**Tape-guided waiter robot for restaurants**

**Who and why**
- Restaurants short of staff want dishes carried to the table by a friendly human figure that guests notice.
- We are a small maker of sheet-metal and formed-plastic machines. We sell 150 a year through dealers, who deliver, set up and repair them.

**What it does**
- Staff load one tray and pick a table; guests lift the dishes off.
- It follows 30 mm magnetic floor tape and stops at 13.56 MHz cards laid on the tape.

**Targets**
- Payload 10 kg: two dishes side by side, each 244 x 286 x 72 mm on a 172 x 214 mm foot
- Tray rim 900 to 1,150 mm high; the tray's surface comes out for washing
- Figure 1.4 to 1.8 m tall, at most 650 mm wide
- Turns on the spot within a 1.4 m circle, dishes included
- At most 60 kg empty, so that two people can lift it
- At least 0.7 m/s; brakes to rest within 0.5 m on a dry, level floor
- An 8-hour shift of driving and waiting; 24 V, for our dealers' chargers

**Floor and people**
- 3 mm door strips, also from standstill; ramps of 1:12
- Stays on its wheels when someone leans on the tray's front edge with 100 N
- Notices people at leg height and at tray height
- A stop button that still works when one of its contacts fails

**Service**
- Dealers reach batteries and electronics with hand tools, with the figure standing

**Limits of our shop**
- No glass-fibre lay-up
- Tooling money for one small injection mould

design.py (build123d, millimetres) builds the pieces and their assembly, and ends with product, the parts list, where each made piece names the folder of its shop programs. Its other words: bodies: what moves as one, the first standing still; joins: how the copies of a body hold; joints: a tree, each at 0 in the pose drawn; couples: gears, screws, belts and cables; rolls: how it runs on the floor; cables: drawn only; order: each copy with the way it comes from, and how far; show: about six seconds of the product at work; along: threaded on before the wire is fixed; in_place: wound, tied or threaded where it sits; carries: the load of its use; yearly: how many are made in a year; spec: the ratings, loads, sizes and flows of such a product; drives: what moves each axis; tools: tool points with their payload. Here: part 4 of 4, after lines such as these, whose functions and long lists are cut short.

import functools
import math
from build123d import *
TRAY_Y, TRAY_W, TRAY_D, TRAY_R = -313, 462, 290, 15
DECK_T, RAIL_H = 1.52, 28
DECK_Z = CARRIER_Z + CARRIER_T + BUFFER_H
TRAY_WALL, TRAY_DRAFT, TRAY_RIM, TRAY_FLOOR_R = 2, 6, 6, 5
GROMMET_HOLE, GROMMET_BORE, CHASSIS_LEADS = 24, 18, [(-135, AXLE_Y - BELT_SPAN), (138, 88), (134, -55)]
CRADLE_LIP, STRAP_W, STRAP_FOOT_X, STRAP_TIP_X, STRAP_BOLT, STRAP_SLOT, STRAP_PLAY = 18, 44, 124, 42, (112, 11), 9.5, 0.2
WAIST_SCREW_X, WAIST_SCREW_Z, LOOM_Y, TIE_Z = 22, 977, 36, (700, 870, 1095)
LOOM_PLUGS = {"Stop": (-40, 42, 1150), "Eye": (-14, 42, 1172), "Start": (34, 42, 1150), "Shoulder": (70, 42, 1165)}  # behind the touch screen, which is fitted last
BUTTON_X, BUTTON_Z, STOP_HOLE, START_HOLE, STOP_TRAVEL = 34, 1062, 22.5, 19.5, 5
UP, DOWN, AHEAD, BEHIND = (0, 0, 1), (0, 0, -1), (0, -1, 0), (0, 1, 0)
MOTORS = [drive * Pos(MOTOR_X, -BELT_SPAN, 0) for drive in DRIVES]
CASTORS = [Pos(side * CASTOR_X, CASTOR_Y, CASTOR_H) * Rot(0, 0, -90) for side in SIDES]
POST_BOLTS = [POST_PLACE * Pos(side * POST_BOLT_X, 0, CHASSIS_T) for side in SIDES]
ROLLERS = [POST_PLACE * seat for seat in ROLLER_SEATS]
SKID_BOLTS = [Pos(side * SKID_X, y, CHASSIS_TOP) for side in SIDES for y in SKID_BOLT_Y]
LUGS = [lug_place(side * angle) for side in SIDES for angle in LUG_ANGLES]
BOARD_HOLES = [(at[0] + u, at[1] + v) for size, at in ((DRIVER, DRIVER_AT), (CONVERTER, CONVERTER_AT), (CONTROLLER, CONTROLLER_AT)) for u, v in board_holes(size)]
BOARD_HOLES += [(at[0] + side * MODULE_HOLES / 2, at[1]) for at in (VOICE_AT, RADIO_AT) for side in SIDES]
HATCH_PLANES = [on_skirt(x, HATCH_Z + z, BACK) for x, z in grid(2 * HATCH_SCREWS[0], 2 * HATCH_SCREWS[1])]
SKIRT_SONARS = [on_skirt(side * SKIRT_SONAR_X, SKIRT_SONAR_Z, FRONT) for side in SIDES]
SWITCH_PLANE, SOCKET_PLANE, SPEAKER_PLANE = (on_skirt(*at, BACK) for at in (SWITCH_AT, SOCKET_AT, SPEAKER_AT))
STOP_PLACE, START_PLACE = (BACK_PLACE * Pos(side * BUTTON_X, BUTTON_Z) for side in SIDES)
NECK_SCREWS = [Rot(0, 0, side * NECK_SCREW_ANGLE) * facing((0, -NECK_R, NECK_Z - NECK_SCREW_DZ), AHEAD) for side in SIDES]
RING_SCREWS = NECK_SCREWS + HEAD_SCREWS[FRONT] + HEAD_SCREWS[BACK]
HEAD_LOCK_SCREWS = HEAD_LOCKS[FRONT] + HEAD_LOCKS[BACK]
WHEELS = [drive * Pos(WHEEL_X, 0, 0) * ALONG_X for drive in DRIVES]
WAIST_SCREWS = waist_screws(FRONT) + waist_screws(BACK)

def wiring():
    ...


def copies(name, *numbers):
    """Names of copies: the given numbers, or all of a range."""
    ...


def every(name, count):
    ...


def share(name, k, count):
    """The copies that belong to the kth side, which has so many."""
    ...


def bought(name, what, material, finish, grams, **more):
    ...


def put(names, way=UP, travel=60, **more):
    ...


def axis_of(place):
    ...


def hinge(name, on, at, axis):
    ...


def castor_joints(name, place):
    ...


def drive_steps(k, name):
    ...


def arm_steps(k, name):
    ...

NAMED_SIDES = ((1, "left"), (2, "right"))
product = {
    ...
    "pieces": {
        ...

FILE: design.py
        **bought("Scarf", "polyester neck scarf", "fabric", "#b8283c cloth", 30, flexible=True), **bought("Scarf ring", "scarf ring", "zinc", "chrome", 6),
    },
    "bodies": {
        "base": ["Chassis-1"],
        **{f"{name} wheel": [f"{part}-{k}" for part in ("Axle", "Axle pulley", "Set screw", "Retaining ring", "Wheel hub", "Tyre", "End washer", "End screw")]
           + share("Key", k, 2) + share("Bearing inner ring", k, 2) + share("Hair guard", k, 2) for k, name in NAMED_SIDES},
        **{f"{name} motor": [f"Motor shaft-{k}", f"Motor pulley-{k}", f"Set screw-{k + 2}"] for k, name in NAMED_SIDES},
        "stop button": ["Stop button head-1"],
        **{f"{name} castor {part}": [f"Castor {part}-{k}"] for k, name in NAMED_SIDES for part in ("fork", "wheel")},
        **{f"{name} roller": [f"Roller-{k}"] for k, name in NAMED_SIDES},
    },
    # Welds are MIG fillets, TIG on the tray's rail. Bonds are gap-filling two-part methacrylate on bare faces; seams are filled and sanded before painting. The pads stick by themselves
    "joins": [
        *[["Column-1", part, "weld"] for part in ("Column foot-1", "Column head-1", "Waist bracket-1")], ["Tray rail-1", "Tray deck-1", "weld"],
        *[[f"Shoulder flange-{k}", "Shoulder bar-1", "weld"] for k in (1, 2)], *[[f"{part}-{k}", f"Arm support-{k}", "weld"] for part in ("Shoulder plate", "Tray riser") for k in (1, 2)],
        *[[f"{shell} front-1", f"{shell} back-1", "glue"] for shell in ("Skirt", "Torso")],
        *[[strip, f"{shell} {half}-1", "glue"] for half in ("front", "back")
          for shell, strips in (("Skirt", every("Skirt strip", 2)), ("Torso", every("Flank strip", 2) + every("Shoulder strip", 2) + ["Waist band-1"])) for strip in strips],
        *[[strip, "Head back-1", "glue"] for strip in every("Head strip", 2)],
        *[[f"{strip} strip-{k}", f"Arm shell {half}-{k}", "glue"] for strip in ("Crook", "Elbow") for half in "AB" for k in (1, 2)],
        ["Screen seat-1", "Skirt front-1", "glue"], ["Visor-1", "Head front-1", "glue"], ["Collar-1", "Torso front-1", "glue"], ["Collar-1", "Torso back-1", "glue"],
        ["Touch screen glass-1", "Touch screen case-1", "glue"], *[[f"Strap pad-{k}", f"Battery strap-{k}", "glue"] for k in (1, 2)], ["Tray bumper-1", "Tray deck-1", "glue"],
        *[[f"Ear cap-{k}", f"Head {half}-1", "snap"] for k in (1, 2) for half in ("front", "back")],
        *[[f"Arm {part}-{k}", other, "glue"] for k, name in NAMED_SIDES for part in ("shell A", "shell B", "support") for other in (f"Arm plug-{k}", name.title() + " hand-1")],
        *[[f"Arm shell A-{k}", f"Arm shell B-{k}", "glue"] for k in (1, 2)],
        *[[f"Cap clip-{k}", f"Shoulder cap-{k}", "glue"] for k in (1, 2)], *[[f"Cap clip-{k}", f"Arm support-{k}", "snap"] for k in (1, 2)],
        *[[f"Skirt lug-{k}", "Skirt back-1" if place.position.Y > 0 else "Skirt front-1", "glue"] for k, place in enumerate(LUGS, 1)],
        *[[f"Lug insert-{k}", f"Skirt lug-{k}", "press"] for k in range(1, len(LUGS) + 1)],
        *[[copy, holder, "press"] for name, count, holder in (("Waist nut", len(WAIST_SCREWS), "Waist bracket-1"), ("Deck stud", 4, "Tray deck-1"), ("Standoff", len(BOARD_HOLES), "Panel-1"),
                                                               ("Eye standoff", 4, "Eye bracket-1"), ("Bar dowel", 2, "Column head-1")) for copy in every(name, count)],
        *[[copy, holder, "press"] for name, holder in (("Hatch insert", "Skirt back-1"), ("Touch screen insert", "Torso back-1")) for copy in every(name, 4)],  # knurled, and melted in with a hot tip
        *[[f"Sensor collar-{k}", "Skirt front-1" if k < 3 else "Carrier-1", "press"] for k in range(1, 5)],
        *[[f"Head insert-{k}", f"Head strip-{2 - k % 2}", "press"] for k in range(1, 5)],
        *[[f"{part}-{k}", f"{holder}-{(k + 1) // 2}", "press"] for part, holder in (("Shoulder dowel", "Shoulder flange"), ("Terminal boot", "Battery")) for k in range(1, 5)],
        *[[f"Bearing inner ring-{k}", f"Axle-{(k + 1) // 2}", "press"] for k in range(1, 5)], *[[f"Bearing outer ring-{k}", f"Bearing block-{k}", "press"] for k in range(1, 5)],
        *[[f"Retaining ring-{k}", f"Axle-{k}", "snap"] for k in (1, 2)],
        *[[copy, "Chassis-1", "snap"] for copy in every("Chassis grommet", len(CHASSIS_LEADS))], ["Waist grommet-1", "Waist bracket-1", "snap"], ["Bar grommet-1", "Shoulder bar-1", "snap"],
        ["Shoulder grommet-1", "Shoulder flange-1", "snap"], ["Lead sleeve-1", "Arm support-1", "press"], ["Support sleeve-1", "Arm support-1", "press"],
        *[[copy, "Column-1", "tie"] for copy in every("Cable tie", len(TIE_Z))],
        ["Tray-1", "Tray deck-1", "rests"], ["Dish-1", "Tray-1", "rests"], ["Dish-2", "Tray-1", "rests"],
    ],
    "joints": [
        *[hinge(f"{name} wheel", "base", WHEELS[k - 1].position, (1, 0, 0)) for k, name in NAMED_SIDES],
        *[hinge(f"{name} motor", "base", MOTORS[k - 1].position, (1, 0, 0)) for k, name in NAMED_SIDES],
        {"name": "stop button", "type": "slide", "on": "base", "moves": "stop button", "at": list(STOP_PLACE.position), "axis": list(AHEAD), "range": [0, STOP_TRAVEL]},  # it latches in, and a twist lets it go
        *[joint for k, name in NAMED_SIDES for joint in castor_joints(f"{name} castor", CASTORS[k - 1])],
        *[hinge(f"{name} roller", "base", ROLLERS[k - 1].position, (1, 0, 0)) for k, name in NAMED_SIDES],  # they turn only where they meet the floor
    ],
    "couples": [{"follows": f"{name} motor", "drive": f"{name} wheel", "between": [f"Motor pulley-{k}", f"Axle pulley-{k}"], "belt": f"Belt-{k}"} for k, name in NAMED_SIDES],
    "drives": [{"joint": f"{name} wheel", "by": [f"Gearhead-{k}", f"Motor shaft-{k}"], "rated": 2, "peak": 5.3, "speed": 900} for k, name in NAMED_SIDES],
    "rolls": {"along": list(AHEAD), "wheels": [["left wheel", "Tyre-1"], ["right wheel", "Tyre-2"], *[[f"{name} castor wheel", f"Castor wheel-{k}"] for k, name in NAMED_SIDES]]},
    "tools": [{"on": "Tray-1", "at": [0, TRAY_Y, DECK_Z + DECK_T + TRAY_WALL], "payload_kg": 10}],
    "carries": [{"on": ["Tray-1"], "newtons": 100}],
    # Rails
    #   24 V battery: two 12 V 22 Ah blocks with a 20 A fuse in their link and a boot on each terminal; 15 A fuse, main switch, to the driver board, in 1.5 mm2; 12.5 A at most.
    #   The charge socket joins behind the 15 A fuse. Neither pole touches the frame.
    #   24 V motor: behind two relays in series on the driver board; 2 x 5.5 A peak. Each coil has its own closed contact of the stop button, and is held by the controller.
    #   K2 closes first and charges the rail through a resistor, which K1 then bridges; the controller reads the rail at each step, and so finds a welded contact.
    #   Brake: K2's rest contact, the main switch's second pole and the 2.2 ohm 50 W resistor on the panel lie in series across the motor rail, in 1.5 mm2; 5 A at most.
    #   Stopped with the switch on, the motors are braked; switched off, the robot is wheeled freely.
    #   12 V, 2 A: converter board, from 24 V, to the controller board; touch screen, guide sensor, card reader, sonars, infrared switches, voice module, eyes, start button's lamp.
    #   5 V, 1 A: converter board, from 24 V; front screen.
    #   5 V logic, 0.15 A: regulator on the controller board, from 12 V; microcontroller, encoders, radio module.
    # Consumers
    #   Left and right motor: one DRV8874 bridge each on the driver board, 2 x 1 mm2 through a chassis grommet; braked by their bridges and the brake resistor. It is not left standing on a slope.
    #   Encoders: controller inputs. Guide sensor, card reader, touch screen: the controller's RS-485 bus. Four-core leads through the chassis grommets, and up the column.
    #   The other 12 V sensors and modules signal by open collector or at 5 V; the inputs have the microcontroller's pull-ups.
    #   Skirt sonars: controller, round the panel. Tray sonars and infrared switches: controller, up the column to the shoulder plug, then through the left arm to the tray plug.
    #   The infrared switches are set to 600 mm, twice the way that the loaded robot needs to stop.
    #   Stop button: driver board. Start button, eyes: controller. Each in the loom up the column, to its own plug behind the touch screen.
    #   Speaker: voice module. Front screen: converter board, the white lead. Charge socket's third pin: controller, which then inhibits driving.
    #   The boards' sockets differ in series or in poles, but for those that may be swapped: the three of the bus, the two skirt sonars', and the two ends of one lead.
    "cables": wiring(),
    "order": [
        {"put": ["Chassis-1"]},
        {"group": "yoke", "steps": [{"put": ["Waist bracket-1"]}, put(copies("Waist nut", 1, 2), BEHIND, 20), put(copies("Waist nut", 3, 4), AHEAD, 20)]},
        {"group": "column", "steps": [{"put": ["Column-1"]}, put("Column foot-1", DOWN, 20), put("@yoke", UP, 280), put("Column head-1", UP, 20), put(every("Bar dowel", 2), UP, 20), put("Waist grommet-1", UP, 20)]},
        put("@column"), put(every("Foot screw", 4), DOWN), put(every("Foot nut", 4)),
        put(every("Chassis grommet", 3), UP, 20),
        put(every("Castor spacer", 2), DOWN), *[put([f"Castor {part}-{k}" for part in ("stem", "fork", "wheel")], DOWN) for k in (1, 2)], put(every("Castor nut", 2), UP, 30),
        {"group": "rollers", "steps": [{"put": ["Roller post-1"]}, *[put(f"{part}-{k}", axis_of(place), 30) for k, place in enumerate(ROLLERS, 1) for part in ("Roller", "Roller screw")]]},
        put("@rollers", DOWN), put(every("Post screw", len(POST_BOLTS)), UP, 40), put(every("Skid", 2), DOWN), put(every("Skid screw", len(SKID_BOLTS)), UP, 40),
        put(every("Sensor hanger", 3), DOWN), put(every("Hanger screw", 6), DOWN, 130), put(["Guide sensor-1", "Card reader-1"], DOWN), put(every("Sensor screw", 6), BEHIND, 15),
        *[step for k, name in NAMED_SIDES for step in drive_steps(k, name)],
        {"group": "panel", "steps": [
            {"put": ["Panel-1"]}, put(every("Standoff", len(BOARD_HOLES)), AHEAD, 30),
            put(["Driver board-1", "Converter board-1", "Controller board-1", "Voice module-1", "Radio module-1", "Fuse holder-1", "Brake resistor-1"], BEHIND, 30),
            put(every("Board screw", len(BOARD_HOLES)) + every("Fuse screw", 2) + every("Resistor screw", 2), BEHIND, 30), put(every("Fuse nut", 2) + every("Resistor nut", 2), AHEAD, 30)]},
        put("@panel", BEHIND), put(every("Panel sleeve", 2), AHEAD, 80), put(every("Panel screw", 2), BEHIND, 100), put(every("Panel washer", 2), AHEAD), put(every("Panel nut", 2), AHEAD),
        {"put": every("Cable tie", len(TIE_Z)), "in_place": "tied"},
        put("Battery cradle-1"), *[{"put": [f"Battery-{k}"], "path": [[0, 0, CRADLE_LIP + 4], [0, 220, 0]]} for k in (2, 1)],
        *[step for k, name in NAMED_SIDES for step in ({"group": name + " strap", "steps": [{"put": [f"Battery strap-{k}"]}, put(f"Strap pad-{k}", DOWN, 20)]}, put(f"@{name} strap", UP, 190))],
        put(every("Strap screw", 4), UP, 190), put(every("Terminal boot", 4), UP, 30), put("Link fuse-1", UP, 30),
        {"group": "skirt", "steps": [
            {"put": ["Skirt front-1"]}, put(every("Skirt strip", 2), BEHIND), put("Skirt back-1", BEHIND),
            *[step for k, place in enumerate(LUGS, 1) for step in (
                {"group": f"lug {k}", "steps": [{"put": [f"Skirt lug-{k}"]}, put(f"Lug insert-{k}", DOWN, 20)]}, {"put": [f"@lug {k}"], "path": [list(-20 * Plane(place).x_dir), [0, 0, -160]]})],
            *[put(f"Hatch insert-{k + 1}", plane.z_dir, 20) for k, plane in enumerate(HATCH_PLANES)],
            *[put([f"Ultrasonic sensor-{k + 1}", f"Sensor collar-{k + 1}"], plane.z_dir) for k, plane in enumerate(SKIRT_SONARS)],
            put("Screen seat-1", AHEAD), put(["Screen bezel-1", "Screen glass-1"], AHEAD), put(every("Screen screw", 4), BEHIND, 80),
            put("Main switch-1", -SWITCH_PLANE.z_dir), put("Switch nut-1", SWITCH_PLANE.z_dir), put("Charge socket-1", SOCKET_PLANE.z_dir), put("Socket nut-1", -SOCKET_PLANE.z_dir, 30),
            put("Speaker-1", -SPEAKER_PLANE.z_dir), put(every("Speaker screw", 4), SPEAKER_PLANE.z_dir, 30), put(every("Speaker nut", 4), -SPEAKER_PLANE.z_dir, 40)]},
        put("@skirt", UP, 1200), put(every("Lug washer", len(LUGS)), DOWN, 130), put(every("Lug screw", len(LUGS)), DOWN, 130),
        put("Screen plug-1", (1, 0, 0)),
        {"group": "shoulder bar", "steps": [{"put": ["Shoulder bar-1"]}, put("Shoulder flange-1", (1, 0, 0), 20), put("Shoulder flange-2", (-1, 0, 0), 20),
                                            put(share("Shoulder dowel", 1, 2), (1, 0, 0), 20), put(share("Shoulder dowel", 2, 2), (-1, 0, 0), 20),
                                            put("Bar grommet-1", BEHIND, 20), put(every("Bar sleeve", 2), UP, 40)]},
        {"group": "torso", "steps": [
            {"put": ["Torso back-1"]}, put(every("Flank strip", 2) + every("Shoulder strip", 2) + ["Waist band-1"], AHEAD, 90), put("Torso front-1", AHEAD, 90),
            put(every("Touch screen insert", 4), BEHIND, 20),
            put("Start button seal-1", BEHIND, 20), put(["Stop button body-1", "Stop button head-1", "Start button-1"], BEHIND), put(["Stop button nut-1", "Start button nut-1"], AHEAD, 40), put("Stop button contacts-1", AHEAD, 20),
            put("@shoulder bar", (1, 0, 0), 340)]},
        put("@torso", UP, 280),  # the bar is held by its flanges in the sleeve roots, and comes down on its dowels in sight of the touch screen's window
        put(copies("Waist screw", 1, 2), AHEAD, 20), put(copies("Waist screw", 3, 4), BEHIND, 20), put(every("Bar screw", 2), UP, 170),
        *[step for k, name in NAMED_SIDES for step in arm_steps(k, name)],
        {"group": "carrier", "steps": [
            {"put": ["Carrier-1"]}, *[put([f"Ultrasonic sensor-{k}", f"Sensor collar-{k}"], AHEAD) for k in (3, 4)],
            put(every("Infrared switch", 2), DOWN), put(every("Infrared screw", 4), UP, 30)]},
        put("@carrier", UP, 30), put(every("Carrier washer", 4), UP, 30), put(every("Carrier screw", 4), UP, 30), put("Lead sleeve-1", UP, 40), put("Tray plug-1", UP, 30),
        {"group": "tray frame", "steps": [
            {"put": ["Tray deck-1"]}, put("Tray rail-1"), put(every("Deck stud", 4)), put("Tray bumper-1", DOWN, 20),
            *[put([f"Buffer {part}-{k}" for part in ("foot", "rubber", "top")], DOWN, 20) for k in range(1, 5)]]},
        put("@tray frame", UP, 50), put(every("Buffer nut", 4), DOWN, 30),
        {"group": "head", "steps": [
            {"put": ["Eye bracket-1"]}, put(every("Eye standoff", 4), BEHIND, 30), put(every("Eye board", 2), AHEAD, 20), put(every("Eye screw", 4), AHEAD, 20),
            put("Neck ring-1", DOWN, 20), put(every("Eye bracket screw", 2), UP, 30),
            {"group": "face", "steps": [{"put": ["Head front-1"]}, put("Visor-1", BEHIND, 130)]}, put("@face", AHEAD, 130),
            {"group": "skull", "steps": [{"put": ["Head back-1"]}, *[step for k in (1, 2) for step in (
                {"group": f"head strip {k}", "steps": [{"put": [f"Head strip-{k}"]}, *[put(f"Head insert-{n}", axis_of(HEAD_LOCK_SCREWS[n - 1]), 20) for n in (k, k + 2)]]},
                put(f"@head strip {k}", AHEAD, 30))]]}, put("@skull", BEHIND, 130),
            *[put(f"Head screw-{k}", axis_of(place), 20) for k, place in enumerate(HEAD_LOCK_SCREWS, 1)],
            *[put(f"Neck screw-{k}", axis_of(place), 20) for k, place in enumerate(RING_SCREWS[2:], 3)], put("Ear cap-1", (1, 0, 0), 30), put("Ear cap-2", (-1, 0, 0), 30)]},
        put("Collar-1", UP, 100), put("@head"), *[put(f"Neck screw-{k + 1}", axis_of(place), 15) for k, place in enumerate(NECK_SCREWS)],
        put([f"{name} plug-1" for name in LOOM_PLUGS], BEHIND), put(["Touch screen case-1", "Touch screen glass-1"], BEHIND), put(every("Touch screen screw", 4), BEHIND, 20),
        put("Hatch-1", BEHIND), *[put(f"Hatch screw-{k + 1}", plane.z_dir, 20) for k, plane in enumerate(HATCH_PLANES)],
        {"put": ["Scarf-1"], "in_place": "tied"}, {"put": ["Scarf ring-1"], "along": "Scarf-1"},  # it has no knot: its ring holds it
        put("Tray-1", UP, 40), put(every("Dish", 2), UP, 40),
    ],
    "show": [{"light": True, "seconds": 0.5}, {"move": {"roll": 900}, "seconds": 2.2}, {"light": True, "seconds": 0.8},
             {"move": {"roll": 800, **{f"{name} castor fork": 180 for _, name in NAMED_SIDES}}, "seconds": 0.6}, {"move": {"roll": 0}, "seconds": 2}],
    "spec": {"grams": 50000, "size": [None, None, 1600], "volts": 24, "watts": 65, "run_hours": 8},
}
